Hi! I want a remote-controlled toy robot for children of about six and up: two legs that seem to walk and dance, arms that swing along, singing, talking and some lights. We'd sell 100,000 a year at about €25 in the shop, so it has to leave the factory at around €7, electronics included. It should go forwards and backwards and turn both ways on a hard floor, at 12 cm/s or better on fresh batteries, and it mustn't fall over when it starts or stops. The handset already exists. It sends infrared at 38 kHz, and the robot has to hear it from any side.

The shelf box gives us 240 mm of height, 180 of width and 120 of depth, even if the robot is packed in mid-step. Keep it under 500 g with batteries. Those must be a kind that any supermarket sells, and one set should last an hour of play. The lid must need a tool, and its screw must not come loose from the lid.

Children will be rough with it. They'll want to turn the head by hand, at least 15° each way, and they'll wrench the arms round while it dances, which mustn't break anything. For toy safety, hands and feet have to survive a 67 N pull for ten seconds. The head has to take a child leaning on it, 45 N downwards, also for ten seconds. How you make it and who supplies the bits is up to you.

The designer's answer:

**Feet that only seem to step**

The first question is whether the robot really lifts its feet. With legs 71 mm apart and shoes 42 mm wide, the inner edge of a shoe lies about 14 mm from the middle. The whole body would have to lean that far at every step, which takes more motors, sensing and a balance routine. €7 doesn't pay for that. One motor shuffling both legs would be cheaper still, but it can't steer.

So each shoe hides a motor and two driven wheels. Both together go straight, opposed they spin, and short alternate pulses push one shoe ahead of the other. Legs 54.5 mm long that swing 10° each way move each shoe 9.5 mm forward and back. That reads as a stride.

The box and the price suggest a small brushed 130 motor. On 4.5 V it turns at about 9,400 rpm free. Spur pairs of 3:1 would need four stages to slow it enough. A single-start worm on 24 teeth, then 10 on 30, gives 72:1 in two, and the worm also holds the toy still when the power is off. On 22 mm tyres, 125 rpm is 144 mm/s. Two cells would give 3 V and at best 100 mm/s, so I take three. AAA cells are marginal at 0.75 A for an hour; AA cells have the reserve.

For torque I assume 0.43 N of drag, a tenth of the weight, and 0.3 N to accelerate. That is 0.73 N × 11 mm = 8 mN·m, or 4 per shoe. Each drive is rated at 15 and peaks at 30. That peak would be 2.7 N at the tread, while only about 1.6 N of weight rests on each shoe's wheels, so the tyres slip before the gears suffer.

The motor lies lengthwise and dips 9° towards the toe. Level, its case would reach 27 mm above the floor near the toe end, where the inside of the shoe's roof is at about 24. A free roller carries the toe.

I put the centre of mass 90 mm up and 12 mm ahead of the axles, so the toes lift at 9.8 × 12 / 90 = 1.3 m/s². The controller ramps over 0.2 s, which is 0.72 m/s². Heel skids 1 mm off the floor are there to catch it if it still rears up.

**Keeping the body upright**

Free hips and ankles alone would let the body fold forwards. Rigid ankles would lift a toe at every stride. I make each leg a parallelogram: a link runs inside it, 22 mm behind hip and ankle, and keeps the sole parallel to the body. That still lets both legs swing the same way, so a rocker in the pelvis joins the links and holds them in opposite phase. The same levers carry a pin up to a fork on each arm, which swings it about 15° each way against the leg. No extra motor is needed.

An arm needs about 5 mN·m. Its lever grips the shoulder through an O-ring that slips at about 100, which is 2 N at the hand. A wrenched arm therefore turns, and puts no more than that on the levers.

Both arms turn on one steel shaft, 5 mm by 84. Journals in the torso's thin ribs would be cheaper, but their end play would let the fingertips wander about 1.7 mm either way. On the shaft, 0.2 mm of play over a 19 mm span gives 0.7 mm.

**What a child can pull off**

A foot pulled sideways with 67 N, 69.5 mm below the hip, puts 4.7 N·m on the hip. If the 7.2 mm post took it alone, it would see about 127 N/mm². ABS yields near 42. So post and pelvis plate are one piece of glass-filled nylon, and two ribs on it back the thigh and share the load. The plate's ends sit in channels of both torso halves. The hip screw bottoms on the post, so it can't clamp the leg.

A foot pulled backwards ends its stride against a tube on that plate: 67 × 54.5 / 11.4 = 320 N. The tube also passes the motor's leads, close enough to the hip that they move only 2 mm each way.

The link's foot turns on a pin in the shoe. Moulded on in ABS, that pin would see about 43 N/mm² when the foot is pulled backwards, right at yield. Pulled down by the heel, 45 mm behind the ankle instead of 15 below it, it would see 43 × 45 / 15 = 129, too much even for glass-filled nylon. So it is a 2 mm steel pin like the drive's, held in posts of both shoe halves. The heel puts 67 × 45 / 22 = 137 N on it. Over the 6 mm between the posts that is at most 137 × 6 / 4 / 0.785 = 262 N/mm², and drawn bar yields near 400. The longer post takes half of it 8.7 mm from its root. At 5 mm thick it would see 44 N/mm²; at 6 it sees 69 × 8.7 / 23 = 26.

At the shoulder, a hand pulled outwards gives 67 × 43 = 2,900 N·mm on the arm's tongue. Screw boss and peg stand only 8.6 mm apart, so a strutted ledge under the tongue's inner end widens the base to 12.6. ABS would still yield at the peg, so the shoulder halves are moulded in the hip plates' glass-filled nylon.

The head closes round a flanged neck. A rubber ring gives friction wherever it is left, with silicone grease that doesn't crack the neck's polycarbonate, and a lug stops it at 20° each way.

**Shells, colours and small parts**

At 100,000 a year everything plastic is injection-moulded. The shells are ABS with 1.8 mm walls, split into halves with lapped seams; only the shoulders are glass-filled nylon, with 1.5 mm walls and plain seams. Their outer faces draw with 1 to 1.5° of draft, and where a core passes through a large opening it leans 3°. The price rules out paint, so colour comes from the plastic: white, mint, and blue polycarbonate for the crown, lenses and ears. Of the 39 screws, 36 are the same 2.3 × 8.

Worm and output gear are acetal and the compound gear between them is nylon, so unlike plastics run together. Battery contacts are stamped brass. Pins, shaft and hexagon axles are cut from steel bar.

The infrared receiver stands on a tongue of the head board inside the blue crown, the highest point. Behind the chest lens it would be blind from the rear. The 28 mm speaker plays through the back of the head.

**Closing it up**

Each drive is a closed gear case, laid in its shoe with roller, link and the link's pin before the second shoe half goes on. The leg closes round the shoe, then the hip plate is added and the leads are laid into its slit with their plug on. Legs, shaft with arms, levers, main board and rocker all go into the open torso rear from the front. The torso front follows with collar and chest lens, then the head. Five leads pass up the neck, with slack to plug them in from behind. The battery's plug fits no motor socket. The two motor plugs are alike, and swapping them swaps left and right.

For service, the back of the head and the torso open with screws from behind. The battery door has two hooks and a captive screw.

**Check against the brief**

- Box: met. 214 of 240 high, 158 of 180 wide, about 101 of 120 deep at full stride.
- Mass: met on estimate. I budget 395 g, and a cautious sum gives about 440 g with cells, against 500.
- Speed: not shown yet. 144 mm/s assumes 4.5 V at the motors; 120 needs at least 4.5 × 120 / 144 = 3.75 V there, so the drop in cells, fuse and transistors must be worked out. Forwards and backwards: met, one reversible motor per shoe. Turning: to be tested, as tyres and rollers scrub.
- Starting and stopping: met on estimate, 0.72 against 1.3 m/s².
- An hour of play: to be tested on alkaline cells, at 0.75 Ah.
- Supermarket batteries, lid with tool and captive screw: met, by three AA cells and a 2.3 mm thread behind a 2 mm hole.
- Infrared from any side: to be tested, as the receiver, which must be a 38 kHz type, looks through blue plastic and sits slightly below the edge of the head's opening. If a side stays deaf, its tongue must be taller, and the crown with it, which leaves the tongue only about half a millimetre.
- Singing, talking and lights: speaker and lamps have their places; loudness and brightness to be tested.
- Head turn: met, 20° each way against 15. Wrenched arms: to be tested; the clutch should slip before anything breaks.
- 67 N on the hands: to be tested, and my main worry. I estimate 44 N/mm² at the root of the shoulder's screw post and 62 in the corner of its peg, where ABS would yield locally. The shoulders' glass-filled nylon bears about 100 even when damp: 100 / 62 = 1.6. It costs more than ABS, and both the pull and the clutch's slip have to be tested with it. Pulled by the fingers, 56 mm down instead of 43, the peg sees 81, which leaves only 100 / 81 = 1.2. The arm's own tongue, 10.4 × 5.2 mm in ABS, then comes to about 40, close to yield, so it must be thickened before release, and the test must pull there too.
- 67 N on the feet: to be tested. Sideways, the hip post alone would see 127 N/mm² where its nylon bears about 100, so the ribs' share must be worked out. Pulled down by the heel, the link's steel pin keeps a margin of 400 / 262 = 1.5 and its longer post 42 / 26 = 1.6. The link itself has less: at its lower knee it sees 137 × 5 / 16.8 + 137 / 17.4 = 49 N/mm², and acetal yields near 65. Pulled down by the toe, 25 mm ahead of the ankle, the foot puts 67 × 47 / 22 = 143 N on the leg's two 4 mm ankle pegs. I haven't worked out those, the slit tube, the shoe's wall behind the posts, or the sharp corners at their roots. That must come before release, and the test must pull by heel and toe too.
- 45 N on the head: to be tested. I estimate 29 N/mm² in the collar. ABS would stay below yield but short of a margin of 1.5, so the collar is polycarbonate, which yields near 60: 60 / 29 = 2.1.
- Cost: not costed, so €7 isn't shown; everything must be priced before release. Two plain motors, no encoders, unpainted shells and one main screw size serve it.

One weakness lies outside these targets. Link, hip lever and rocker have no clutch, since they keep the body upright. If a child holds one foot and shoves the other with 25 N, the lever's ball carries 25 × 54.5 / 16 = 85 N, and the lever comes to about the yield of acetal. That stays open: the lever must be made stronger, and I will try it on the first mouldings.

The pulls on hands and feet and the load on the head hold up the release until mouldings have borne them, because they decide whether the toy withstands a child's pulling and leaning.

design.py (build123d, millimetres) builds the pieces and their assembly, and ends with product, the parts list, where each made piece names the folder of its shop programs. Its other words: bodies: what moves as one, the first standing still; joins: how the copies of a body hold; joints: a tree, each at 0 in the pose drawn; holds_by: the pair that keeps a setting, or hand, or load; flexible: thin and springy; stops: copies that meet at the end of a range; loops: pins that close a linkage; couples: gears, screws, belts and cables; rolls: how it runs on the floor; cables: drawn only; order: each copy with the way it comes from, and how far; show: about six seconds of the product at work; set: formed after fitting; along: threaded on before the wire is fixed; yearly: how many are made in a year; spec: the ratings, loads, sizes and flows of such a product; drives: what moves each axis. Part 1 of 4:

FILE: design.py
import math
from bisect import bisect
from functools import cache
from itertools import accumulate, pairwise

from build123d import *

# The robot faces -y and its left side is +x. Limbs are drawn for the left side, hanging plumb.
# A shell is its skin less its room. Tables of rows are (station, from, to, depth of each half, fullness).

# Mouldings
PLANES = {"XY": Plane.XY, "XZ": Plane.XZ, "YZ": Plane.YZ}
FRONT, REAR = 1, -1  # halves that part on XZ; heights above that plane run toward -y
OUTER, INNER = 1, -1  # halves that part on YZ
WALL = 1.8
SKIN_DRAFT, DRAFT, CORE_DRAFT = 1.5, 1, 0.8  # degrees
SHUT_OFF = 3  # degrees, where a core passes through an opening and shuts on the cavity
CORNER_R, ROOT_R = WALL / 2, 0.5  # inside corners of walls; roots of posts and ribs
LIP, LIP_INSET, LAP_PLAY = 1, 0.95, 0.1  # lapped seams
PAST, FAR = 1.3, 40  # how far rooms run past a seam, and cutters past a skin
SECTIONS = 20  # sections in a loft
RELIEF = 0.7  # height of raised pads
UP = Align.CENTER, Align.CENTER, Align.MIN
FIT = 0.1  # play a side between mouldings

# Tapping screws 2.3 x 8 and their bosses
SCREW_D, SCREW_HEAD, SCREW_HEAD_H, SCREW_L = 2.3, 4.4, 1.9, 8
PILOT, CLEARANCE_HOLE, BOSS, WELL, WELL_POST = 1.84, 2.5, 4.6, 4.8, 7.2
WASHER_HEAD, WASHER_HEAD_H = 7, 0.6
HIP_SCREW_L, HIP_PILOT = 12, 2
DOOR_SCREW_L, CAPTIVE_NECK, CAPTIVE_HOLE = 14, (1.7, 8), 2  # the door's screw backs clear of the box and stays in the door
BOARD_PILOT = 7  # under a board or clamp

# Head, about its own centre
HEAD_Z = 173
HEAD = ((-36, -24.3, 24.3, 24.5, 24.5, 2), (-24, -31.7, 31.7, 31, 31, 2.1), (-9, -36.4, 36.4, 35.2, 35.2, 2.2),
        (9, -36.4, 36.4, 35.2, 35.2, 2.2), (24, -31.7, 31.7, 31, 31, 2.1), (36, -24.3, 24.3, 24.5, 24.5, 2))
POD = ((31, 0), (31, 25.6), (36.2, 25.3), (36.9, 25.9), (45.3, 24.2), (46.2, 19), (46.9, 0))  # x, radius
POD_EDGE = 3.5
POD_ROOM = ((31, 0), (31, 23.7), (39.5, 23.3), (40.9, 18.4), (42.3, 18.4), (42.5, 22.3), (43.7, 21.8), (44, 17.9), (45.5, 17.8), (45.6, 19.1), (49, 19.1), (49, 0))  # with the ear's groove
BROW = ((0, 9.3), (11, 10.2), (18, 13.8), (23.2, 21), (25.8, 29), (24, 41), (0, 46))
BROW_REAR = ((0, 21), (12, 21.5), (21, 24), (25.8, 29), (24, 41), (0, 46))
BROW_PAD = ((0, 24.2), (8, 25.7), (12.3, 31), (11.5, 41), (0, 44))
BROW_H, BROW_PAD_H = 1.5, 2.1
SMILE_END, SMILE_LOW, SMILE_W, SMILE_DEEP = (8.2, -19), -21.4, 3, 0.8
HEAD_SCREWS, HEAD_JOINT, HEAD_PILOT = ((14, 24), (20, -21)), 9, 12
EYE_AT, EYE_YAW, EYE_DROOP = (20.3, -3), 18, 4  # x and z; degrees
EYE_R, EYE_RIM, EYE_DOME_R, EYE_DOME, EYE_BEADS = 8.6, 0.4, 6.4, 2.6, 22
EYE_SEAT, EYE_FLANGE_R, EYE_FLANGE, EYE_CONE, EYE_GLUE = 3.6, 10.8, 1.3, 20, 0.03
EAR_R, EAR_X, EAR_RING, EAR_BOSS_R, EAR_BOSS_X = 17.7, 49.2, (11.5, 15), 9.4, 52.3
EAR_FLANGE_X, EAR_FLANGE, EAR_FLANGE_R = 42.5, 1.3, 19.5
CROWN_X, CROWN_Y, CROWN_RIM, CROWN_TOP = 8, 11, 38.7, 41.3
CROWN_GROOVE_X, CROWN_GROOVE = 3, (0.8, 0.35)
CROWN_FOOT, CROWN_FLANGE, CROWN_FLANGE_W, CROWN_RIB_X = 31, 1.3, 1.5, 4.5
HEAD_BOARD, HEAD_BOARD_Z, HEAD_BOARD_H, HEAD_BOARD_HOLE = (53, 24), 5, 6, (22.5, 13)
MAST_W, MAST_TOP, RECEIVER_Y = 8, 32.3, 30.4  # the board's tongue, which holds the infrared receiver up in the crown
SPEAKER_Z, SPEAKER_Y, GRILLE_PITCH, GRILLE_HOLE = 2, 28, 4.6, 3
CLAMP_X, CLAMP_Y, CLAMP_T, CLAMP_BORE = 19.5, 23, 1.6, 24.2
BOARD_T, BOARD_HOLE, BOARD_CORNER = 1.6, 2.6, 1

# Neck
TORSO_TOP = 140.2
CHIN_Z = TORSO_TOP + 0.05
CHIN_GATE_X, SCAR_POCKET_X, SCAR_POCKET_DEEP = 14, (10.4, 16.4), 0.55  # the head's gates turn over a pocket in the torso's top
NECK_D, NECK_BORE, NECK_FLANGE_D, NECK_FLANGE = 18, 14, 22.4, 1.5
RING_CORD, RING_SQUEEZE = 1.5, 0.15  # O-ring 18 x 1.5, greased; squeezed so much at the seam, and more by the chin's draft
NECK_FLANGE_Z = CHIN_Z + WALL + RING_CORD - RING_SQUEEZE
NECK_TURN, NECK_LUG, NECK_LUG_H = 20, (3, 14.5), 2.4  # degrees each way; the stop lug's corner and height
NECK_FOOT_Z, NECK_FOOT_X, NECK_FOOT_Y = (136.1, 138.3), 10, (-14.8, 10.6)

# Torso
TORSO = ((55.8, -4, 4, 5, 4, 2.4), (56.1, -10, 10, 13, 11, 2.6), (61, -17.7, 17.7, 23, 19, 3), (66.5, -23, 23, 27.5, 23.5, 3.3),
         (72, -29, 29, 31.2, 25, 3.4), (78, -36, 36, 32.3, 27.5, 3), (86, -38, 38, 33.7, 29.5, 2.5), (97, -37.3, 37.3, 33.8, 30, 2.3),
         (107, -39.3, 39.3, 32, 29.5, 2.4), (116, -39.3, 39.3, 30.7, 28, 2.5), (124, -37.7, 37.7, 28.8, 25.5, 2.5),
         (131, -34.5, 34.5, 25.5, 22.5, 2.5), (137.5, -29, 29, 19.5, 18.5, 2.5), (TORSO_TOP, -22.5, 22.5, 12.5, 13.5, 2.5))
FLANK = ((22.5, 134), (26.6, 129.6), (31.4, 122), (33.4, 113), (33.6, 107.5), (44, 103.5), (44, 142), (27, 142))
WAIST = ((0, 89.4), (10.3, 91), (18.8, 95), (25.2, 98.7), (32, 100.3), (41, 100.9), (45, 99.3), (41, 97.8), (33, 97.5), (25.3, 95.8), (17.8, 91.8), (10.4, 88.6), (0, 87.2))
WAIST_DEEP = 1.3
BELT = ((22.5, 93.4), (27, 95.4), (33, 96.7), (45, 97), (45, 83), (29, 83), (27.5, 89))
BELLY_PAD = ((0, 84.6), (7, 85), (14.2, 86.5), (14.2, 79.3), (8.8, 73.6), (0, 73.6))
BELLY_MARK, BELLY_MARK_D = (19.9, 77.3), 4.8
RIVETS, RIVET_R = ((16.3, 134.3), (18.3, 130.7)), 2.2
PELVIS_X, HIP_ROOF, HIP_ROOF_RISE = 26.5, 88.9, 2.5  # the recess for the legs; degrees
PELVIS_BEVEL, PELVIS_BEVEL_SLOPE = ((24.3, 76), 90), 1.6
LENS = ((0, 113.2), (6.5, 114), (10.8, 117.7), (15.4, 124.5), (20.5, 127), (26.2, 124.7), (29.2, 119.4), (30.2, 113.5), (28, 109.9), (22.4, 107.3), (15.5, 100.2), (8, 94.9), (0, 93.6))
LENS_FLANGE = ((0, 121), (7, 122), (13.5, 125.5), (20.5, 128.3), (27, 125.7), (30.4, 119.8), (31.4, 113.2), (28.8, 108.8), (23.2, 106.2), (16.3, 99.2), (8.5, 93.7), (0, 92.3))
LENS_PROUD, LENS_BEADS, LENS_BEAD_R, LENS_BEAD_INSET = 1.1, 50, 1.7, 2.2
LENS_BACK, LENS_FLARE, LENS_PEG, LENS_PEG_D, INLAY_T = 15, 0.8, (4.5, 117.6), 2, 1.2
COLLAR = ((0, 126.6), (8.5, 127.7), (14.6, 130.1), (14.6, 133), (12.8, 136.1), (19.2, 138.2), (19.2, 146), (0, 146))
COLLAR_FLARE = 1.15  # how much wider its opening is at the seam
COLLAR_FLANGE = ((0, 125.4), (9, 126.4), (13.2, 129), (13.2, 135.4), (21.6, 135.4), (21.6, 146), (0, 146))
COLLAR_SUNK, COLLAR_FIELD = 0.5, ((0, 131.6), (9, 131.8), (24, 133), (24, 148), (0, 148))  # sunk above the bib
TORSO_SCREWS, TORSO_JOINT, TORSO_PILOT = ((18, 132), (11, 64.8)), 8, 10
MAIN_BOARD, MAIN_BOARD_Z, MAIN_BOARD_Y, MAIN_BOARD_HOLE = (35, 31), 101.1, 10, (14, 0)

# Battery box, for three AA cells (IEC LR6)
BOX_X, BOX_Z, BOX_Y = 25.3, (68.5, 138), 33
CELL_D, CELL_L, CELL_PIP, CELL_PITCH, CELL_Y = 14.3, 50.3, (5.1, 1.2), 14.9, 25.5
WELL_X, WELL_FLOOR, WELL_Z = 22.5, 18.2, (71.4, 127.3)
CONTACT_T, CONTACT_H, CONTACT_W, CONTACT_TAB, CONTACT_LIP = 0.4, 14, 11, (3.4, 5.5), 1.05
CONTACT_HOLE, TAB_HOLE_Y = 1.5, -3.9  # the eye for the die's pilot and for the lead
TAB_KNEE, TAB_FOLD = 1.6, 60  # each tab is folded over behind the well's floor; degrees
DIMPLE_D, DIMPLE_H, DIMPLE_Y = 2.2, 0.8, CELL_Y - WELL_FLOOR  # meets the pip of an LR6 cell, 1 high at least, or centres a spring
SPRING_D, SPRING_WIRE, SPRING_FREE = 4.8, 0.5, 7
SPRING_L = WELL_Z[1] - WELL_Z[0] - 2 * CONTACT_T - DIMPLE_H - CELL_L
DOOR_X, DOOR_Z, DOOR_SCREW_Z, DOOR_EAR_D = 24.5, (69.5, 136.8), 66, 7.4
DOOR_PANEL, DOOR_SLOTS, DOOR_SLOT, DOOR_SLOT_Z, DOOR_SLOT_PITCH = (21.5, 73, 130), 3, (37, 6.7), 83.6, 12.2
DOOR_MARK, DOOR_MARK_AT, DOOR_SUNK = (8, 8), (14.5, 120), 0.5
HOOK_X, HOOK_W, HOOK_Z, HOOK_REACH, HOOK_T = 8, 5, 133.5, 2, 1.5
DOOR_SLIDE = HOOK_REACH + 0.2

# Switch: slide switch SPDT 12.7 x 6.9
SWITCH_AT, SWITCH_FLOOR, SWITCH_POCKET, SLIDER = (-30.8, 108.8), 15, (9.4, 13.6), (5.4, 6.4, 5.4)
SLIDER_TAIL, SLIDER_PLAY = (3.6, 8.4, 1.1), 0.2  # the tail that keeps the slider in
SWITCH_PROP, SWITCH_PROP_D = (-33, 106.4), 3  # the post behind the switch
SWITCH_L, SWITCH_W, SWITCH_H, SWITCH_LEVER, SWITCH_TRAVEL, SWITCH_PINS = 12.7, 6.9, 8, (4, 3, 4), 4, 4.7

# Shoulder and arm
SHOULDER_Z, SHOULDER_HOLE = 125.5, 23.6
SHOULDER = 0, SHOULDER_Z
HOOD = ((29, 116.2, 134.8, 9.3, 9.3, 2.1), (38, 113, 139, 10.9, 10.9, 2.1), (46, 110, 140.6, 12.1, 12.1, 2.2), (54, 108.5, 140.9, 12.7, 12.7, 2.3), (63, 109, 140, 12.5, 12.5, 2.3))
CAP = ((25, 121.5), (40, 121.3), (46, 119.8), (51.5, 116.8), (57.7, 127), (59.3, 136), (58, 146), (25, 146))
CAP_BEAD = ((29.6, 118), (51, 113), (64, 128), (64, 148), (56.6, 148), (57.7, 136), (56.2, 127.5), (51, 118.8), (46.4, 121.3), (40, 122.8), (29.6, 123))
CAP_ROOM = ((25, 123.1), (53.3, 122.8), (55.9, 127.2), (56.6, 130.2), (61, 130.7), (61, 146), (25, 146))
CAP_DOTS, CAP_DOT_D, CAP_RELIEF = ((40.4, 125.7), (45.3, 124.8), (50.2, 122.9)), 2.8, 0.4
BALL_AT, BALL_R, BALL_DEEP = (48, 123), 12.2, 10.7
DRUM_X, DRUM_D, CAP_WALL = (28.8, 44), 17.4, 1.5
SOCKET_RIM = (37.6, 30)  # where the hole flares round the ball: x, and degrees
SHAFT_D, SHAFT_L = 5, 84  # both arms turn on one steel shaft, which their tongues shut in
SADDLE_X, SADDLE_T, SADDLE_Y, SADDLE_Z = (3.6, 21.1), 1.4, 0.6, (119.5, 130.5)  # the shaft's ribs; the outer ones keep the arm levers on
SHAFT_SCREW, SHAFT_CAP_WALL, SHAFT_CAP_EDGE = (SADDLE_X[0], 119.7), 1.4, 3
JOURNAL_D, JOURNAL_X, JOURNAL_FLANGE_D, JOURNAL_FLANGE_X, BEARING_X = 9, 22, 13, (25.1, 26.8), (27, 28.6)
GATE_TAB_Z, GATE_TAB_H = (SHOULDER_Z + 5.5, SHOULDER_Z + 8.8), 2.4  # on the rear half's flange, where its gate clears stub and lever
JOURNAL_BORE, BULKHEAD_X = SHAFT_D + 2 * FIT, (39.6, 41.2)  # the arm's seats on the shaft
FOREARM = ((90.8, 52.5, 77, 11, 11.5, 2.8), (96, 50, 77.9, 12, 13.5, 2.6), (104, 48.3, 78.4, 12.4, 14, 2.4), (113, 47.5, 76, 11.3, 12.5, 2.3),
           (122, 48, 69.7, 8.5, 9, 2.2), (127, 52, 63.5, 5.5, 5.5, 2.2), (129, 54, 60, 3, 3, 2.2))
HAND = ((65.3, 66, 72, 4, 4, 2.4), (66, 62, 74, 7.5, 7.5, 2.6), (71, 59.5, 75.7, 10, 10, 2.6), (74, 53.5, 76.8, 11, 11, 2.5), (80, 51.3, 77.4, 11.5, 11.5, 2.4),
        (86, 53.5, 76.3, 10.5, 10.5, 2.4), (89, 57, 74.3, 8.5, 8.5, 2.4), (96, 57, 74.3, 8.5, 8.5, 2.4))
FINGERS = (((62.9, 56.4, 58, 4, 4, 2.6), (63.2, 55.4, 60, 6, 6, 2.6), (65.5, 56.8, 63.5, 6.5, 6.5, 2.6), (71.5, 63.5, 69.5, 7, 7, 2.6)),
           ((61.6, 59.2, 61, 1, 1, 2), (61.8, 58, 63, 2.3, 2.3, 2), (63.8, 59.5, 68, 2.7, 2.7, 2), (68, 66, 72, 3, 3, 2)),
           ((70.7, 51.6, 52.6, 0.8, 0.8, 2), (70.9, 51, 53.8, 1.9, 1.9, 2), (74, 51.6, 56, 2.4, 2.4, 2), (80, 53.6, 58, 3, 3, 2)))  # fingers, middle finger, thumb
ARMOUR = ((54, 97), (83, 96.7), (83, 133), (51.5, 133), (52.3, 110))
ARM_PAD = ((57.3, 100.8), (77.2, 100.8), (75.6, 110.3), (57.3, 103.4))
HAND_PAD = ((69.6, 71.3), (82, 71.3), (82, 88.2), (70.6, 88.2))
TONGUE, TONGUE_T, TONGUE_PEG, PEG_D = ((42.5, 117.6), (62, 117.6), (60.5, 127.6), (52, 131), (42.5, 128.4)), 2.6, (56.6, 123), 4  # the peg grows out of the ball's wall
LEDGE_T, LEDGE_GAP, LEDGE_END, LEDGE_STRUT_X = 1.2, 0.15, 57.6, 44  # the ribs that bear the tongue when the hand is pulled outward
ARM_SCREWS, ARM_GAP, SEAM_PILOT = ((65, 106), (65.5, 80)), 0.3, 7.5

# Leg, about its own seam
LEG_X, HIP, ANKLE = 35.5, (-15, 77.5), (-15, 23)
STRIDE, STRIDE_POSED = 10, 6
END_PLAY, RUNNING = 0.3, 0.25  # of pivots: along them and across them
LEG = ((3, -22.5, 22.5, 24, 24, 4.2), (12, -22.5, 22.5, 25, 25, 4.2), (22, -21.7, 22, 25, 25, 4.1), (31, -20.3, 21, 22.7, 22.7, 3.4), (41, -19, 19, 19, 19, 2.8),
       (48, -17, 15.5, 15, 15, 2.5), (53, -15.8, 13.3, 13.6, 14, 2.4), (62, -15, 12, 12.8, 16, 2.3), (70, -15.3, 12.5, 14.1, 18, 2.2),
       (78, -15, 12.2, 13.7, 18, 2.2), (83.8, -10.5, 7.5, 8.5, 17, 2.2), (85.8, -5, 2, 3.5, 15, 2.2))
SKIRT = ((-30, 29), (-21, 29), (-17.8, 20), (-12.7, 7), (7.5, 7), (11.5, 14), (12.5, 26), (15.5, 35), (22, 39), (30, 39), (30, 95), (-30, 95))
INSTEP = ((0, 30), (9, 29.3), (15.8, 26.4), (20, 20), (21.7, 12), (19.5, 4), (11, 0), (0, -1))  # the opening over the shoe, seen from the front
SKIRT_BAND = ((-32, 42.6), (-19, 42.6), (-15.5, 37), (-12.3, 27), (-10, 16), (-6.5, 11), (-4, 3), (-32, 3))
HEEL_BAND = ((32, 49.5), (15, 49.5), (10.5, 41), (9.3, 30), (9, 14), (32, 14))
CUFF_Z, CUFF_PAD, SHIN_PAD = (50.5, 64.3), (-8, 6, 51.6, 62.8), ((-8.3, 27), (7.3, 27), (4.5, 48.5), (-4.5, 48.5))
DISC_AT, DISC_D, DISC_X, DISC_LEAN = (-1, 20.5), 17.4, 27, 8  # degrees
DISC_VEE = ((-5.5, -7.5), (-4.2, -7.5), (0, 0.2), (4.2, -7.5), (5.5, -7.5), (0.7, 1.6), (-0.7, 1.6))
DISC_EDGE, DISC_DIMPLES, DISC_DIMPLE_D, EMBLEM_DEEP = 1, ((0, 4.6), (4, 0.6), (-4, 0.6)), 1.5, 0.4
THIGH_RING_AT, THIGH_RING_D, THIGH_RING_W, THIGH_EMBLEM = (-1, 76.5), 13, 0.8, 0.65  # the emblem's size against the ankle's
THIGH_FLAT = ((-8, 62.5), (-8, 100), (-30, 100), (-30, 46))
LUG_D, LUG_X, SCOOP_D = 10, 1.6, 8.2
HIP_SEAT_D, HIP_POST_D, HIP_TIP_D, HIP_ROOT_R, HIP_PLAY = 8.4, 7.2, 5, 0.3, 0.15
THRUST_RIBS, THRUST_RIB_W = (((-12.5, 80.8), (-3, 83.6)), ((-9, 74.5), (-9, 77))), 1.6  # they back the thigh when the foot is pulled sideways
LEG_SCREWS, ANKLE_PEG_D, ANKLE_PEG_X = ((-15.7, 37.7), (12, 46)), 4, 13.2
WIRE_WAY, WIRE_WAY_D, STOP_D = (-3.6, 76.4), 3.4, 5.8  # the tube that passes the leads and ends the stride
WIRE_SLIT = 1.6  # the leads are laid in through it with their plug on

# Linkage
LINK_OFFSET = (22, 4)  # from hip and ankle to the link's pivots
LINK_TOP, LINK_FOOT = ((y + LINK_OFFSET[0], z + LINK_OFFSET[1]) for y, z in (HIP, ANKLE))
LINK_X, LINK_KNEES, LINK_W = (-5.7, -2.7), ((2, 68), (2, 48)), (7.6, 7, 5.8, 4.6)  # widths from top to foot
LINK_COLLAR_D, LINK_BUSH_D, LINK_HEXAGON, LINK_CORE_D, LINK_PEG_D, LINK_EYE_D = 8.8, 7.6, 6.2, 3.4, 3.2, 6.4
LINK_PIN_X, LINK_POST_D = -2, 6  # the middle of the steel pin at the link's foot, and the shoe's posts that hold it
PLATE_X, PLATE_PAD_X, PLATE_Y, PLATE_Z = (21.8, 24.2), 25.8, (-20, 12.6), (72.5, 87.6)
TENON_Z, TENON_L = (74.5, PLATE_Z[1]), 3
WINDOW_Y, WINDOW_Z, WINDOW_FLARE = (-19.6, 12.2), (73.1, 86.6), 1.1  # the pelvis' window for a hip plate, wider at the seam
CHANNEL_Y = (-11.5, 12.7)  # the mouths of the channels that hold a hip plate
PLATE_SCREW, PLATE_EAR_Y, PLATE_EAR_T, PLATE_EAR_W = (28, 95.3), (3, 9), 2, 6  # the ear by which it is screwed to the torso's rear
LEVER_X, LEVER_HUB_D, LEVER_W = (18.4, 20.8), 10.6, (1.3, 2.9, 5.1)  # half widths: at the ball, below and above the hub
LEVER_PIN, LEVER_PIN_D, LEVER_PIN_END, LEVER_BALL_Y, LEVER_BALL_D = (3, 108.6), 3, 25.8, -9, 3.6
ARM_LEVER_X, ARM_LEVER_HUB_D, FORK, FORK_W = (22.1, 24.9), 12.4, (14.5, 21), 7
CLUTCH_BORE, CLUTCH_CORD, CLUTCH_SQUEEZE, CLUTCH_GROOVE = 7.5, 1, 0.28, 1.4  # O-ring 7.5 x 1 between stub and arm lever
ROCKER_T, ROCKER_W, ROCKER_END, ROCKER_AXLE_D, ROCKER_AXLE_L, ROCKER_POST_D = 2, 11, 21.2, 3.2, 6, 6
ROCKER_FIN = 1.4, 70.4  # under each post: thickness and foot

# Shoe
SOLE_Z, SHOE_WIDEST_Z = 1.5, 8
SHOE = tuple((y, 2 * SHOE_WIDEST_Z - top, top, width, width, fullness) for y, top, width, fullness in (
    (-45.4, 11, 3.5, 2.2), (-45.1, 15, 9.5, 2.3), (-40.5, 21.5, 16.5, 2.4), (-32, 25.4, 20.6, 2.5), (-20, 27.8, 21.2, 2.9), (-5, 28.5, 20.8, 3),
    (12, 27.8, 21, 3), (24, 25, 21.5, 2.9), (32.5, 21, 18, 2.7), (36.2, 15, 11, 2.4), (36.5, 11, 3.5, 2.2)))
WELTS, WELT_Z, WELT_H = ((-50, -41.5), (-37, -22), (-15, 6), (13, 27), (31.5, 40)), 4.8, 0.4
TOWER_Y, TOWER_Z, TOWER_X, TOWER_SLOT = (-8.5, 13), 35.5, 10.5, (1.5, 29.5, 33.5)
SHOE_SCREWS = ((-40.3, 7), (31.5, 13.5))
ANKLE_BOSS_D, ANKLE_BOSS_X = 6.8, 15.7  # closes the socket over the leg's peg, under the skirt
ROLLER_Y, ROLLER_D, ROLLER_W = -32.4, 8, 8
SKID_Y, SKID_Z, SKID_D, SKID_X = (31, 33), 3.6, 5.2, 5  # under the heel, 1 off the floor: it keeps the robot from rearing

# Wheel drive: worm 1:24, then 10:30, module 0.5
MODULE, WORM_WHEEL_TEETH, PINION_TEETH, OUTPUT_TEETH, SHIFT, BACKLASH = 0.5, 24, 10, 30, 0.3, 0.12
WORM_PITCH_D, WORM_SPAN, WORM_AT, WORM_THIN = 5, (3, 12), 8, 0.08  # along the motor's shaft
TYRE_D, TYRE_STRETCH, RIM_D, WHEEL_X, WHEEL_FLANGE, TREADS = 22, 0.5, 17, (8.5, 12.5), 0.8, 24
AXLE, AXLE_AF, AXLE_L, PIN_D, PIN_L = (16, TYRE_D / 2), 2.5, 23, 2, 14
GEAR_DROP, MOTOR_TILT = 6, 9  # degrees: the compound gear lies below the axle, the motor dips to the toe
PRESSURE_ANGLE, GEAR_BORE, MESH_CLOSER = 20, 2.2, 0.08  # the spur pair stands closer, since its bearings' play opens it
WORM_WHEEL_X, PINION_X, OUTPUT_X, COMPOUND_HUB_X = (-1.3, 1.3), 5.2, (1.9, 4.9), -3
HUB_D, HUB_SHOULDER_D, PRESS = 5, 6.2, 0.06
CASE_X, CASE_WALL, GEAR_GAP, CASE_SCREWS = 8, 1.2, 0.4, ((27.4, 6.6), (-32.6, 18))
CASE_PEGS, CASE_PEG_D, CASE_PEG_X = (-4, -21), 3, (11.6, 15)
MOTOR_D, MOTOR_FLATS, MOTOR_L, MOTOR_CAP, MOTOR_TABS = 20.1, 15.1, 25, 5, 3  # motor 130
MOTOR_SHAFT_D, MOTOR_SHAFT_L, MOTOR_BOSS_D, MOTOR_BOSS_H, MOTOR_TAB_X = 2, 9, 6.1, 1.6, 6.6

# Leads and the boards' sockets (x and y on the board, number of pins, and series). The battery's plug fits no motor's socket.
LEAD_D, SOCKET_SERIES = 1, {"PH": (2, 6), "ZH": (1.5, 4.5)}  # JST PH and ZH: pitch and height
SOCKETS = {"battery": (-6.6, 11.8, 2, "PH"), "head": (3.5, 11.8, 5, "PH"), "left motor": (12.5, -11.4, 2, "ZH"), "right motor": (-12.5, -11.4, 2, "ZH")}
FOOT_WAY = ((3.6, 0.3, 32.4), (6.8, -4.4, 27.1), (10, -9.1, 23.7), (10.3, -14.6, 24), (10.9, -30, 19.8), (9.6, -36.8, 17.7), (7.3, -36.5, 13.8))  # a lead's way beside the gear case
HEAD_SOCKET, SPEAKER_SOCKET, CHEST_LAMP, EYE_LAMP = (0, -7.5, 5, "PH"), (11, -7.5, 2, "PH"), (13.3, 9.5), (19.5, -8)

# Loudspeaker 28 x 5
SPEAKER_D, SPEAKER_H, SPEAKER_RIM, SPEAKER_RIM_H, SPEAKER_SHEET = 28, 5, 2, 0.6, 0.5
SPEAKER_TRAY, SPEAKER_FLOOR, SPEAKER_CUP, SPEAKER_VENT = 2.6, 22, 13.5, 2.2
SPEAKER_RING, SPEAKER_STRIP, SPEAKER_PAD_X = (SPEAKER_FLOOR + SPEAKER_CUP) / 4, (5.13, 3.65, 0.6), 1.35


# ---------------------------------------------------------------- shapes that the mouldings share
def blend(a, b, t):
    return tuple(u + (v - u) * t for u, v in zip(a, b))


def evenly(points, count, gap=math.dist):
    """So many points at even steps along a run of points."""
    run = [0, *accumulate(gap(a, b) for a, b in pairwise(points))]
    spots = [(bisect(run, s := run[-1] * k / (count - 1)) - 1, s) for k in range(1, count - 1)]
    return [points[0], *(blend(points[i], points[i + 1], (s - run[i]) / (run[i + 1] - run[i])) for i, s in spots), points[-1]]


@cache
def faired(rows):
    """Close rows on the fair curves that a table's rows span."""
    for _ in range(6):
        rows = (rows[0], *(blend(a, b, t) for a, b in pairwise(rows) for t in (0.25, 0.75)), rows[-1])
    return rows


def sections(rows, side, inset):
    """A body's sections (station, from, to, depth, fullness), all set in by inset."""
    fine = [(*r[:3], r[3 if side > 0 else 4], r[5]) for r in faired(rows)]
    chosen = evenly(fine, SECTIONS, lambda a, b: math.hypot(b[0] - a[0], max(abs(v - u) for u, v in zip(a[1:4], b[1:4]))))
    if not inset:
        return chosen
    first, last, pick = rows[0][0], rows[-1][0], min if inset > 0 else max
    moved = []
    for row in chosen:
        station = row[0] + 1.05 * max(inset, 0.9 * inset) * (first + last - 2 * row[0]) / (last - first)
        near = [(r, math.copysign(math.sqrt(inset**2 - (r[0] - station) ** 2), inset)) for r in fine if abs(r[0] - station) < abs(inset)]
        moved.append((station, -pick(-r[1] - w for r, w in near), pick(r[2] - w for r, w in near), pick(r[3] - w for r, w in near), row[4]))
    return moved


def arch(start, end, depth, fullness, past, lean):
    """Points round half a section. Fullness 2 is an ellipse and 4 nearly square; both flanks lean in by that slope."""
    middle, width = (start + end) / 2, (end - start) / 2
    turns = [(math.cos(k * math.pi / 300), math.sin(k * math.pi / 300) if k % 300 else 0) for k in range(301)]
    rise = [(c, depth * s ** (2 / fullness)) for c, s in turns]
    fine = [(middle + (width - lean * h) * math.copysign(abs(c) ** (2 / fullness), c), h) for c, h in rise]
    return evenly([(end + lean * past, -past), *fine, (start - lean * past, -past)] if past else fine, 15)


@cache
def half_body(rows, plane, side, inset=0, past=0, lying=False, drafts=(SKIN_DRAFT, DRAFT)):
    """The half of a sculpted body on one side of its seam, set in by inset and run on past the seam. Its flanks and ends lean in by the drafts."""
    plane, middle, reach = PLANES[plane], (rows[0][0] + rows[-1][0]) / 2, (rows[-1][0] - rows[0][0]) / 2
    wires, (lean, end_lean) = [], (math.tan(math.radians(draft)) for draft in drafts)
    for station, *shape in sections(rows, side, inset):
        tilt = end_lean * (middle - station) / reach
        flat = [((station + tilt * h, a) if lying else (a, station + tilt * h), h) for a, h in arch(*shape, past, lean)]
        points = [plane.from_local_coords((*p, side * h)) for p, h in flat]
        step = (points[1] - points[0]).length
        ways = [(tilt * up, -lean, up) if lying else (-lean, tilt * up, up) for up in (1, -1)]
        ends = [(plane.x_dir * a + plane.y_dir * b + plane.z_dir * side * h) * step for a, b, h in ways]
        wires.append(Wire([Edge.make_spline(points, ends, parameters=list(range(15)), scale=False), Edge.make_line(points[-1], points[0])]))
    return Solid.make_loft(wires)


def both_ways(points):
    """A whole outline from the half of it that lies at +x."""
    return (*points, *((-x, z) for x, z in reversed(points) if x))


def oblong(a0, a1, b0, b1):
    return (a0, b0), (a1, b0), (a1, b1), (a0, b1)


def grown(points, by):
    """An outline's corners, with each of its sides moved out by so much."""
    corners = [Vector(p) for p in points]
    turn = math.copysign(1, sum(a.cross(b).Z for a, b in pairwise(corners + corners[:1])))
    normals = [(b - a).normalized().cross(Vector(0, 0, turn)) for a, b in pairwise(corners + corners[:1])]
    return [tuple(p + (m + n) * (by / (1 + m.dot(n))))[:2] for p, m, n in zip(corners, normals[-1:] + normals, normals)]


def outline(points, radius):
    """A closed wire: a smooth curve through the points if radius is None, else a polygon with its corners rounded."""
    if radius is None:
        return Wire([Edge.make_spline([Vector(p) for p in points], periodic=True)])
    polygon = Face(Wire.make_polygon(points))
    return (polygon.fillet_2d(radius, polygon.vertices()) if radius else polygon).outer_wire()


def prism(plane, points, start, end, radius=0, grow=0, draft=DRAFT):
    """An outline drawn from one height above a plane to another, narrowing by the draft on its way."""
    less = abs(end - start) * math.tan(math.radians(draft))
    ends = [PLANES[plane].offset(h) * outline(grown(points, by), radius) for h, by in ((start, grow), (end, grow - less))]
    return Solid.make_loft(ends, ruled=True) if draft else Solid.extrude(Face(ends[0]), PLANES[plane].z_dir * (end - start))


def post(plane, at, start, end, diameter, draft=CORE_DRAFT):
    """A round post or core pin of that diameter at its start, narrowing by the draft on its way."""
    base = Plane(PLANES[plane].from_local_coords((*at, start)), x_dir=PLANES[plane].y_dir, z_dir=PLANES[plane].z_dir * (end - start))
    length = abs(end - start)
    if not draft:
        return Solid.make_cylinder(diameter / 2, length, base)
    return Solid.make_cone(diameter / 2, diameter / 2 - length * math.tan(math.radians(draft)), length, base)


def bar(plane, a, b, width, start, end, draft=DRAFT):
    """A round-ended bar from a to b, drawn like a prism."""
    a, b, ends = Vector(a), Vector(b), []
    for h, r in ((start, width / 2), (end, width / 2 - abs(end - start) * math.tan(math.radians(draft)))):
        on = (b - a).normalized() * r
        off = on.cross(Vector(0, 0, 1))
        edges = [Edge.make_line(a + off, b + off), Edge.make_three_point_arc(b + off, b + on, b - off), Edge.make_line(b - off, a - off), Edge.make_three_point_arc(a - off, a - on, a + off)]
        ends.append(PLANES[plane].offset(h) * Wire(edges))
    return Solid.make_loft(ends, ruled=True)


def pad(body, plane, side, points, radius=None, grow=0):
    """The part of a body that lies behind an outline, seen along the pull."""
    return (body & prism(plane, points, -2 * side, FAR * side, radius, grow)).solid()


def lap(body, plane, start, end):
    """A body's seam face, drawn along the pull: the lip or the rebate of a lapped seam."""
    normal = PLANES[plane].z_dir
    seam = max(body.faces(), key=lambda f: f.area * (abs(f.center().dot(normal)) < 0.001))
    return Solid.extrude(Face(seam.outer_wire()).translate(normal * start), normal * (end - start))


def sphere_at(centre, radius, axis):
    return Solid.make_sphere(radius, Plane(centre, z_dir=axis))


def pair(*places):
    return [(way * a, b) for a, b in places for way in (1, -1)]


def flipped(points, way):
    return [(way * a, b) for a, b in points]


def centred(at, width, height):
    return oblong(at[0] - width / 2, at[0] + width / 2, at[1] - height / 2, at[1] + height / 2)


def turned(point, about, angle):
    a, b, c, s = point[0] - about[0], point[1] - about[1], math.cos(math.radians(angle)), math.sin(math.radians(angle))
    return about[0] + a * c - b * s, about[1] + a * s + b * c


def polar(about, radius, angle):
    return turned((about[0] + radius, about[1]), about, angle)


def on_skin(body, at):
    """The point on a front half's skin at x, z."""
    return min((p for p, _ in body.find_intersection_points(Axis((at[0], -2 * FAR, at[1]), (0, 1, 0)))), key=lambda p: p.Y)


def bead(body, at, radius, height):
    """A round-headed bump of that height on a front half's skin."""
    point, normal = min(body.find_intersection_points(Axis((at[0], -2 * FAR, at[1]), (0, 1, 0))), key=lambda hit: hit[0].Y)
    return Solid.make_sphere(radius, Plane(point - normal * (radius - height), z_dir=normal.cross(Vector(1, 0, 0)), x_dir=-normal))


def about_x(points, *rounds):
    """The front and rear of a body turned about the x axis from its section (x, radius); rounds are (corner, radius)."""
    with BuildPart() as body:
        with BuildSketch(Plane.XZ) as section:
            Polygon(*points, align=None)
            for corner, radius in rounds:
                fillet(section.vertices().sort_by_distance(Vector(corner))[0], radius)
        revolve(axis=Axis.X)
    return body.part


def beyond(body, plane, side, start=0):
    """The part of a body on one side of a seam."""
    return body.split(PLANES[plane].offset(side * start), Keep.TOP if side > 0 else Keep.BOTTOM)


def shut_off(core, plane, side, end, out):
    """A core that passes through an opening, with its end leaning. At the seam it reaches so far along the way out."""
    normal = Vector(out) + PLANES[plane].z_dir * side * math.tan(math.radians(SHUT_OFF))
    return core.split(Plane(Vector(out) * end, z_dir=normal), Keep.BOTTOM)


def lining(room):
    """A room's sculpted face."""
    return room.faces().filter_by(GeomType.BSPLINE).sort_by(SortBy.AREA)[-1]


def roots(room):
    """The edges at which posts, rings and ribs stand on a room's sculpted face."""
    return [edge for wire in lining(room).inner_wires() for edge in wire.edges()]


def within(shape, plane, side):
    """The edges of a shape that lie in one half, clear of its seam."""
    return shape.edges().filter_by(lambda edge: side * PLANES[plane].z_dir.dot(edge @ 0.5) > LIP + 2 * LAP_PLAY)


def wells(plane, side, places, joint):
    """The counterbores by which screws enter a half; joint is the height at which its posts meet the bosses."""
    return [post(plane, at, joint + side * WALL, side * FAR, WELL, -CORE_DRAFT) for at in places]


def well_posts(plane, side, places, joint):
    return [post(plane, at, joint, side * FAR, WELL_POST, -CORE_DRAFT) for at in places]


def post_stock(side, places, joint, more):
    """Stock for the posts that reach across a seam; the room trims them to size."""
    return [post("XZ", at, joint - side * more, side * (1 + more), WELL_POST + 0.7 + more, 0) for at in places]


def screw_holes(plane, side, places, joint):
    return [post(plane, at, joint - side * 0.2, joint + side * (WALL + 0.2), CLEARANCE_HOLE, 0) for at in places]


def bosses(plane, side, places, joint):
    return [post(plane, at, joint, side * FAR, BOSS, -CORE_DRAFT) for at in places]


def pilots(plane, side, places, joint, depth):
    return [post(plane, at, joint - side * 0.2, joint + side * depth, PILOT, 0.6) for at in places]


def lip(rows, plane, side, lying=False):
    return lap(half_body(rows, plane, side, LIP_INSET, lying=lying), plane, 0.3 * side, -LIP * side)


def rebate(rows, plane, side, lying=False):
    return lap(half_body(rows, plane, side, LIP_INSET - LAP_PLAY, lying=lying), plane, -side, (LIP + LAP_PLAY) * side)


def shell(skin, room):
    with BuildPart() as half:
        add(skin)
        add(room, mode=Mode.SUBTRACT)
    return half.part


def other_hand(piece):
    with BuildPart() as mirrored:
        add(piece.mirror(Plane.YZ))
    return mirrored.part


# ---------------------------------------------------------------- head
CHIN = CHIN_Z - HEAD_Z


def barrel(side, inset=0, past=0):
    return half_body(HEAD, "XZ", side, inset, past, True)


def below_chin(side, rise):
    return prism("XZ", oblong(-FAR, FAR, -FAR - 5, CHIN + rise - 0.04), -2 * side, FAR * side, draft=-DRAFT)


@cache
def eye_place(way):
    """The frame of an eye: on the face's skin, looking a little outward and down."""
    look = Vector(0, -1, 0).rotate(Axis.Z, way * EYE_YAW).rotate(Axis.X, EYE_DROOP)
    return Plane(on_skin(barrel(FRONT), (way * EYE_AT[0], EYE_AT[1])), z_dir=look)


def eye_cone(way, radius, start, end, lean):
    rise = math.tan(math.radians(lean))
    return Solid.make_cone(radius + start * rise, radius + end * rise, end - start, eye_place(way).offset(start))


@cache
def head_skin(side):
    pod = beyond(about_x(POD, (POD[4], POD_EDGE)), "XZ", side)
    with BuildPart() as skin:
        add([barrel(side), pod, pod.mirror(Plane.YZ)])
        add(pad(barrel(side, -BROW_H), "XZ", side, both_ways(BROW if side == FRONT else BROW_REAR)))
        if side == FRONT:
            add(pad(barrel(side, -BROW_PAD_H), "XZ", side, both_ways(BROW_PAD)))
            with BuildSketch(Plane.XZ.offset(FAR / 2)) as mouth:
                with BuildLine():
                    curve = ThreePointArc((-SMILE_END[0], SMILE_END[1]), (0, SMILE_LOW), SMILE_END)
                SlotArc(curve, SMILE_W)
            add(extrude(mouth.sketch, FAR / 2, mode=Mode.PRIVATE) - barrel(side, SMILE_DEEP), mode=Mode.SUBTRACT)
        else:
            add(lip(HEAD, "XZ", side, True) - below_chin(side, WALL + LAP_PLAY))
            add(post_stock(side, pair(*HEAD_SCREWS), HEAD_JOINT, 0))
            add(wells("XZ", side, pair(*HEAD_SCREWS), HEAD_JOINT), mode=Mode.SUBTRACT)
            grille = [(0, SPEAKER_Z), *(polar((0, SPEAKER_Z), ring * GRILLE_PITCH, k * 60 / ring) for ring in (1, 2) for k in range(6 * ring))]
            add([post("XZ", at, -SPEAKER_Y, -FAR, GRILLE_HOLE, -CORE_DRAFT) for at in grille], mode=Mode.SUBTRACT)
        add(below_chin(side, 0), mode=Mode.SUBTRACT)
    return skin.part


@cache
def head_room(side):
    pod = about_x(POD_ROOM, (POD_ROOM[2], CORNER_R), (POD_ROOM[5], ROOT_R), (POD_ROOM[6], ROOT_R))
    pod = shut_off(beyond(pod, "XZ", side, -PAST + 0.1), "XZ", side, POD_ROOM[-1][0] - 1, (1, 0, 0))
    with BuildPart() as room:
        add([barrel(side, WALL, PAST), pod, pod.mirror(Plane.YZ)])
        add(rebate(HEAD, "XZ", side, True) if side == FRONT else post_stock(side, pair(*HEAD_SCREWS), HEAD_JOINT, 0.5))
        add(below_chin(side, WALL), mode=Mode.SUBTRACT)
        with BuildSketch(Plane.XY.offset(CROWN_FOOT)) as crown:
            Ellipse(CROWN_X + FIT, CROWN_Y + FIT)
        openings = [shut_off(extrude(crown.sketch, FAR, mode=Mode.PRIVATE), "XZ", side, CROWN_TOP, (0, 0, 1)),
                    shut_off(post("XY", (0, 0), -FAR, CHIN + 2 * WALL, NECK_D + 4 * FIT, 0), "XZ", side, 1 - CHIN, (0, 0, -1))]
        add([beyond(opening, "XZ", side, -PAST - 0.1) for opening in openings])
        add([prism("XZ", centred((x, CROWN_FOOT - 1.6), 1.2, 3), side * (CROWN_Y - 4), side * FAR, draft=-CORE_DRAFT) for x in (CROWN_RIB_X, -CROWN_RIB_X)], mode=Mode.SUBTRACT)  # ribs under the crown
        if side == FRONT:
            add(bosses("XZ", side, pair(*HEAD_SCREWS), HEAD_JOINT) + bosses("XZ", side, pair(HEAD_BOARD_HOLE), HEAD_BOARD_H), mode=Mode.SUBTRACT)
            fillet(roots(room.part), ROOT_R)
            add([eye_cone(way, EYE_FLANGE_R + 1.5, -EYE_SEAT, 1, EYE_CONE) for way in (1, -1)], mode=Mode.SUBTRACT)  # seats for the eyes
            add([eye_cone(way, EYE_R + FIT, -EYE_SEAT - 0.2, 1, -EYE_CONE) for way in (1, -1)])
            add(pilots("XZ", side, pair(*HEAD_SCREWS), HEAD_JOINT, HEAD_PILOT) + pilots("XZ", side, pair(HEAD_BOARD_HOLE), HEAD_BOARD_H, 16))
        else:
            at, stop = (0, SPEAKER_Z), turned(NECK_LUG, (0, 0), -NECK_TURN)[0]
            seat = post("XZ", at, -CLAMP_Y - 1, -FAR, SPEAKER_D + 2.6, -CORE_DRAFT) - post("XZ", at, -SPEAKER_Y, -CLAMP_Y, SPEAKER_D + 2 * FIT, -CORE_DRAFT)
            add(seat - post("XZ", at, -CLAMP_Y, -FAR - 1, SPEAKER_D - 1.3 * SPEAKER_RIM), mode=Mode.SUBTRACT)  # seat for the speaker
            add([prism("XZ", flipped(oblong(stop + 0.05, stop + 1.4, CHIN, CHIN + 6), way), -NECK_FLANGE_D / 2, -FAR, draft=-CORE_DRAFT) for way in (1, -1)], mode=Mode.SUBTRACT)  # neck stops
            add(well_posts("XZ", side, pair(*HEAD_SCREWS), HEAD_JOINT + 1) + bosses("XZ", side, pair((CLAMP_X, SPEAKER_Z)), -CLAMP_Y), mode=Mode.SUBTRACT)
            fillet(roots(room.part), ROOT_R)
            fillet(room.edges().filter_by(GeomType.BSPLINE).sort_by_distance((0, SPEAKER_Y + SPEAKER_H, SPEAKER_Z))[0], ROOT_R)  # inside the speaker's seat
            add(pilots("XZ", side, pair((CLAMP_X, SPEAKER_Z)), -CLAMP_Y, BOARD_PILOT))
    return [room.part, *(screw_holes("XZ", side, pair(*HEAD_SCREWS), HEAD_JOINT) if side == REAR else [])]


def make_head_front():
    return shell(head_skin(FRONT), head_room(FRONT))


def make_head_rear():
    return shell(head_skin(REAR), head_room(REAR))


def make_eye():
    lean, foot = math.tan(math.radians(EYE_CONE)), -EYE_SEAT - EYE_FLANGE - EYE_GLUE
    with BuildPart() as eye:
        with BuildSketch(Plane.XZ):
            with BuildLine():
                Polyline((EYE_DOME_R, EYE_RIM), (EYE_R - EYE_RIM * lean, EYE_RIM), (EYE_R + EYE_SEAT * lean, foot + EYE_FLANGE), (EYE_FLANGE_R, foot + EYE_FLANGE),
                         (EYE_FLANGE_R, foot), (EYE_R - 0.2, foot), (EYE_R - 1.4, EYE_RIM - 1.4), (EYE_DOME_R - 0.4, EYE_RIM - 1.4))
                TangentArc((0, EYE_DOME - 1.5), (EYE_DOME_R - 0.4, EYE_RIM - 1.4), tangent=(1, 0))
                Line((0, EYE_DOME - 1.5), (0, EYE_DOME))
                TangentArc((0, EYE_DOME), (EYE_DOME_R, EYE_RIM), tangent=(1, 0))
            make_face()
        revolve(axis=Axis.Z)
        with Locations((0, 0, EYE_RIM - 0.55)), PolarLocations((EYE_R + EYE_DOME_R) / 2 - 0.05, EYE_BEADS):
            Sphere(0.95, rotation=(0, 90, 0))
    return eye.part

def make_ear():
    shoulder, skin = EAR_FLANGE_X + EAR_FLANGE, 1.6
    section = ((EAR_FLANGE_X, EAR_R - skin), (EAR_FLANGE_X, EAR_FLANGE_R), (shoulder, EAR_FLANGE_R), (shoulder, EAR_R), (EAR_X - 1.6, EAR_R - 0.1), (EAR_X - 1.5, EAR_R - 0.7),
               (EAR_X, EAR_R - 0.9), (EAR_X, EAR_RING[1]), (EAR_X - 0.5, EAR_RING[1] - 0.3), (EAR_X - 0.5, EAR_RING[0] + 0.3), (EAR_X, EAR_RING[0]), (EAR_X, EAR_BOSS_R + 0.3),
               (EAR_BOSS_X - 0.5, EAR_BOSS_R), (EAR_BOSS_X, EAR_BOSS_R - 0.6), (EAR_BOSS_X, 0), (EAR_BOSS_X - skin, 0), (EAR_BOSS_X - skin, EAR_BOSS_R - skin),
               (EAR_X - 2, EAR_BOSS_R - skin + 0.3), (EAR_X - 2, EAR_R - skin - 0.4))
    with BuildPart() as ear:
        with BuildSketch(Plane.XZ) as profile:
            corners = [(r, x - EAR_FLANGE_X) for x, r in section]
            Polygon(*corners, align=None)
            for corner, radius in ((corners[3], ROOT_R), (corners[-3], skin / 2), (corners[-1], skin / 2)):  # the flange's root, and the hollow's corners
                fillet(profile.vertices().sort_by_distance(Vector(corner))[0], radius)
        revolve(axis=Axis.Z)
    return ear.part


def oval_dome(less, foot):
    """The crown's cap, smaller all round by less."""
    rim, rise, x, y = CROWN_RIM - CROWN_FOOT - less, CROWN_TOP - CROWN_RIM, CROWN_X - less, CROWN_Y - less
    with BuildPart() as cap:
        with BuildSketch(Plane.XZ):
            with BuildLine():
                Polyline((0, rim + rise), (0, foot), (x, foot), (x - 0.15, rim))
                TangentArc((0, rim + rise), (x - 0.15, rim), tangent=(1, 0))
            make_face()
        revolve(axis=Axis.Z)
        scale(by=(1, y / x, 1), about=(0, 0, 0))
    return cap.part


def make_crown():
    with BuildPart() as crown:
        with BuildSketch():
            Ellipse(CROWN_X + CROWN_FLANGE_W, CROWN_Y + CROWN_FLANGE_W)
        extrude(amount=CROWN_FLANGE)
        add(oval_dome(0, 0.5))
        add(oval_dome(1.5, -0.5), mode=Mode.SUBTRACT)
        for x in (CROWN_GROOVE_X, -CROWN_GROOVE_X):
            strip = prism("XY", centred((x, 0), CROWN_GROOVE[0], FAR), CROWN_RIM - CROWN_FOOT + 0.1, FAR / 3, draft=-5)
            add(strip - oval_dome(-0.3, 0).translate((0, 0, -0.3 - CROWN_GROOVE[1])), mode=Mode.SUBTRACT)
    return crown.part


def make_speaker_clamp():
    with BuildPart() as clamp:
        with BuildSketch():
            SlotOverall(2 * CLAMP_X + 7, 7)
            Circle(SPEAKER_D / 2 + 1)
        extrude(amount=-CLAMP_T)
        with BuildSketch():
            Circle(SPEAKER_D / 2 - 0.2)
        extrude(amount=SPEAKER_Y - SPEAKER_RIM_H - SPEAKER_SHEET - CLAMP_Y, taper=DRAFT)
        add(post("XY", (0, 0), -CLAMP_T, SPEAKER_H, CLAMP_BORE, -DRAFT), mode=Mode.SUBTRACT)
        with Locations(*pair((CLAMP_X, 0))):
            Hole(CLEARANCE_HOLE / 2)
        keys = pair((SPEAKER_STRIP[0] / 2 + FIT + 0.7, -SPEAKER_RING - 2))  # beside the terminal strip
        add([prism("XY", centred(at, 1.4, 4), -CLAMP_T, SPEAKER_Y - CLAMP_Y - SPEAKER_TRAY - SPEAKER_SHEET - FIT) for at in keys])
    return clamp.part


def circuit_board(corners, holes):
    with BuildPart() as board:
        with BuildSketch():
            add(Face(outline(corners, BOARD_CORNER)))
            with Locations(*holes):
                Circle(BOARD_HOLE / 2, mode=Mode.SUBTRACT)
        extrude(amount=BOARD_T, dir=(0, 0, 1))
    return board.part


HEAD_BOARD_HOLES = pair((HEAD_BOARD_HOLE[0], HEAD_BOARD_HOLE[1] - HEAD_BOARD_Z))
HEAD_BOARD_OUTLINE = both_ways((*centred((0, 0), *HEAD_BOARD)[1:3], (MAST_W / 2, HEAD_BOARD[1] / 2), (MAST_W / 2, MAST_TOP)))
MAIN_BOARD_OUTLINE = centred((0, 0), *MAIN_BOARD)


def make_head_board():
    return circuit_board(HEAD_BOARD_OUTLINE, HEAD_BOARD_HOLES)


def make_main_board():
    return circuit_board(MAIN_BOARD_OUTLINE, pair(MAIN_BOARD_HOLE))


# ---------------------------------------------------------------- torso
CELL_X = [CELL_PITCH * k for k in (-1, 0, 1)]  # the outer cells stand with plus up
BRIDGE_W = CELL_PITCH + CONTACT_W
CONTACT_SLOTS = ((CELL_X[0], CONTACT_W, 1), (CELL_PITCH / 2, BRIDGE_W, 1), (-CELL_PITCH / 2, BRIDGE_W, 0), (CELL_X[2], CONTACT_W, 0))  # x, width, which end of the well
DOOR_SCREW_WAY = (0, DOOR_SCREW_Z), (0, DOOR_SCREW_Z - DOOR_SLIDE)  # the loosened screw slides with the door
ROCKER_Z = LINK_TOP[1]
HIP_WINDOW = ((WINDOW_Y[0], WINDOW_Z[0]), (0, WINDOW_Z[0] - WINDOW_FLARE), (WINDOW_Y[1], WINDOW_Z[0]),
              (WINDOW_Y[1], WINDOW_Z[1]), (0, WINDOW_Z[1] + WINDOW_FLARE), (WINDOW_Y[0], WINDOW_Z[1]))
SWITCH_FACE = SWITCH_FLOOR - WALL - SLIDER_TAIL[2] - 2 * SLIDER_PLAY
SWITCH_BACK = SWITCH_FACE - SWITCH_H


def trunk(side, inset=0, past=0):
    return half_body(TORSO, "XZ", side, inset, past)


def hip_recesses(side, grow):
    """The cut-outs for the legs; their roofs rise away from the seam."""
    with BuildPart() as recess:
        with BuildSketch(Plane.YZ.offset(PELVIS_X - 5)):
            low, roof, rise = HIP_ROOF - FAR, HIP_ROOF + grow, math.tan(math.radians(HIP_ROOF_RISE))
            Polygon((2 * side, low), (2 * side, roof - 2 * rise), (-FAR * side, roof + FAR * rise), (-FAR * side, low), align=None)
        extrude(amount=FAR, dir=(1, 0, 0))
        add(prism("XZ", oblong(PELVIS_X - grow + 0.05, 2 * FAR, 0, HEAD_Z), -3 * side, (FAR + 1) * side, draft=-DRAFT), mode=Mode.INTERSECT)
    return [recess.part, recess.part.mirror(Plane.YZ)]


def pelvis_bevels():
    """They take the front edges off the cut-outs for the legs."""
    (x, low), high = PELVIS_BEVEL
    with BuildPart() as bevel:
        for z in (low, high):
            with BuildSketch(Plane.XY.offset(z)):
                y = on_skin(trunk(FRONT), (x, z)).Y
                Polygon((x - 1, y - PELVIS_BEVEL_SLOPE), (x + 3, y + 3 * PELVIS_BEVEL_SLOPE), (x + 3, y - 3), (x - 0.9, y - 3), align=None)
        loft(ruled=True)
    return [bevel.part, bevel.part.mirror(Plane.YZ)]


def waist_groove(side):
    return prism("XZ", both_ways(WAIST), -2 * side, FAR * side, None, 0, -CORE_DRAFT) - trunk(side, WAIST_DEEP, PAST + 1)


def waist_ridge(side):
    """Stands behind the groove, so that the wall keeps its thickness. Its flanks are arcs."""
    wall, ends = WALL - 0.3, []
    for h in (-2, FAR):
        points = grown(both_ways(WAIST), wall + (h + 2) * math.tan(math.radians(CORE_DRAFT)))
        ends.append(Plane.XZ.offset(h * side) * Wire([Edge.make_three_point_arc(*(points * 2)[k : k + 3]) for k in range(0, len(points), 2)]))
    return Solid.make_loft(ends, ruled=True) - trunk(side, WAIST_DEEP + wall, PAST + 1)


def battery_box(inset):
    return prism("XZ", oblong(-BOX_X, BOX_X, *BOX_Z), inset - BOX_Y, inset / 2 - 9, 3, -inset, -DRAFT)


def rocker_seat(side):
    return -LEVER_BALL_Y + side * (ROCKER_T / 2 + 2 * FIT)


def battery_well():
    """The hollow for the cells, with ribs between them and slots for the contacts."""
    lip_z = CONTACT_T + CONTACT_LIP
    with BuildPart() as well:
        add(prism("XZ", oblong(-WELL_X, WELL_X, WELL_Z[0] + lip_z, WELL_Z[1] - lip_z), -WELL_FLOOR, -FAR, 1, draft=-0.55))
        for x, width, end in CONTACT_SLOTS:
            wall, inward = WELL_Z[end], 1 - 2 * end
            add(prism("XZ", centred((x, wall + inward * CONTACT_T / 2), width + FIT, CONTACT_T + 0.04), -WELL_FLOOR, -FAR, draft=-0.55))
            add(prism("XZ", centred((x, wall + inward * (lip_z + 0.1)), width - 2, 2 * lip_z), -WELL_FLOOR, -FAR, draft=-0.55))
        add([prism("XZ", centred((x, sum(WELL_Z) / 2), 1.4, 36), 1 - WELL_FLOOR, -3.6 - WELL_FLOOR) for x in (CELL_PITCH / 2, -CELL_PITCH / 2)], mode=Mode.SUBTRACT)
    return well.part


def switch_pocket(grow):
    x, z = SWITCH_AT
    return prism("XZ", oblong(x - SWITCH_POCKET[0], x + SWITCH_POCKET[0] / 2, z - SWITCH_POCKET[1] / 2, z + SWITCH_POCKET[1] / 2), grow - SWITCH_FLOOR, -FAR, 1, grow, -CORE_DRAFT)


@cache
def torso_skin(side):
    with BuildPart() as skin:
        add(trunk(side))
        add([pad(trunk(side, -RELIEF), "XZ", side, flipped(panel, way), 1.5) for panel in (FLANK, BELT) for way in (1, -1)])
        if side == FRONT:
            add([pad(trunk(side, -RELIEF), "XZ", side, both_ways(BELLY_PAD), 0.9), *(bead(trunk(side), at, RIVET_R, RELIEF) for at in pair(*RIVETS))])
            add(post("XZ", SWITCH_PROP, FIT - SWITCH_BACK, side, SWITCH_PROP_D + 1, 0))
            add([trunk(side, -RELIEF / 2) & post("XZ", at, FAR / 2, FAR, BELLY_MARK_D + 0.2) for at in pair(BELLY_MARK)])
        else:
            add(lip(TORSO, "XZ", side) - [prism("XZ", flipped(oblong(BEARING_X[0] - 0.3, FAR, SHOULDER_Z, TORSO_TOP), way), -2, 2, draft=0) for way in (1, -1)])
        add([waist_groove(side), *hip_recesses(side, 0)], mode=Mode.SUBTRACT)
        if side == FRONT:
            add(pelvis_bevels(), mode=Mode.SUBTRACT)
        else:
            add([battery_box(0), bar("XZ", *DOOR_SCREW_WAY, BOSS + 1.4, -BOX_Y, -FAR / 3, -DRAFT), *post_stock(side, pair(*TORSO_SCREWS), TORSO_JOINT, 0)])
            add(post("XZ", (0, ROCKER_Z), rocker_seat(side), side, ROCKER_POST_D + 1, 0))
            add([battery_well(), switch_pocket(0), *wells("XZ", side, pair(*TORSO_SCREWS), TORSO_JOINT)], mode=Mode.SUBTRACT)
            add(prism("XZ", oblong(*SCAR_POCKET_X, TORSO_TOP - SCAR_POCKET_DEEP, HEAD_Z), 0.5, -FAR / 2, ROOT_R, draft=-DRAFT), mode=Mode.SUBTRACT)
            floor = CAPTIVE_NECK[1] - WALL - BOX_Y  # of the slot in which the loosened screw's thread lies
            add([bar("XZ", *DOOR_SCREW_WAY, SCREW_D + 0.4, floor, -BOX_Y - 0.2, -CORE_DRAFT), post("XZ", DOOR_SCREW_WAY[0], floor - 0.2, -FAR / 3 - 3, PILOT, 0.6)], mode=Mode.SUBTRACT)
    return skin.part


def plate_channel(side):
    """Straddles the end of a hip plate and stands on the pelvis' floor. Its mouth is flared."""
    mouth, end = -CHANNEL_Y[side == REAR], side * TENON_L - PLATE_Y[side == REAR]
    slot = oblong(PLATE_X[0] - FIT / 2, PLATE_X[1] + FIT / 2, TORSO[0][0], PLATE_Z[1] + FIT / 2)
    ways = [prism("XZ", slot, end + side * FAR / 4, mouth - side, grow=-0.1, draft=-0.55), prism("XZ", slot, mouth + side, mouth - side * 0.1, draft=-30)]
    return prism("XZ", slot, mouth, end + side * FAR / 5, 0, WALL - 0.2, -0.55) - ways


def shoulder_socket(side):
    (x, flare), start, r = SOCKET_RIM, BEARING_X[1] + 0.2, SHOULDER_HOLE / 2
    socket = on_shoulder_axis(((start, 0), (start, r), (x, r), (x + 6, r + 6 * math.tan(math.radians(flare))), (x + 6, 0)), side, PAST + 0.1)
    return shut_off(socket, "XZ", side, x + 5, (1, 0, 0))


def hip_window(side):
    """One half of the window that a hip plate fills."""
    window = prism("YZ", HIP_WINDOW, PLATE_X[0] + 1, FAR, draft=0)
    return shut_off(beyond(window, "XZ", side, -PAST - 0.2), "XZ", side, PELVIS_X + 1.1, (1, 0, 0))
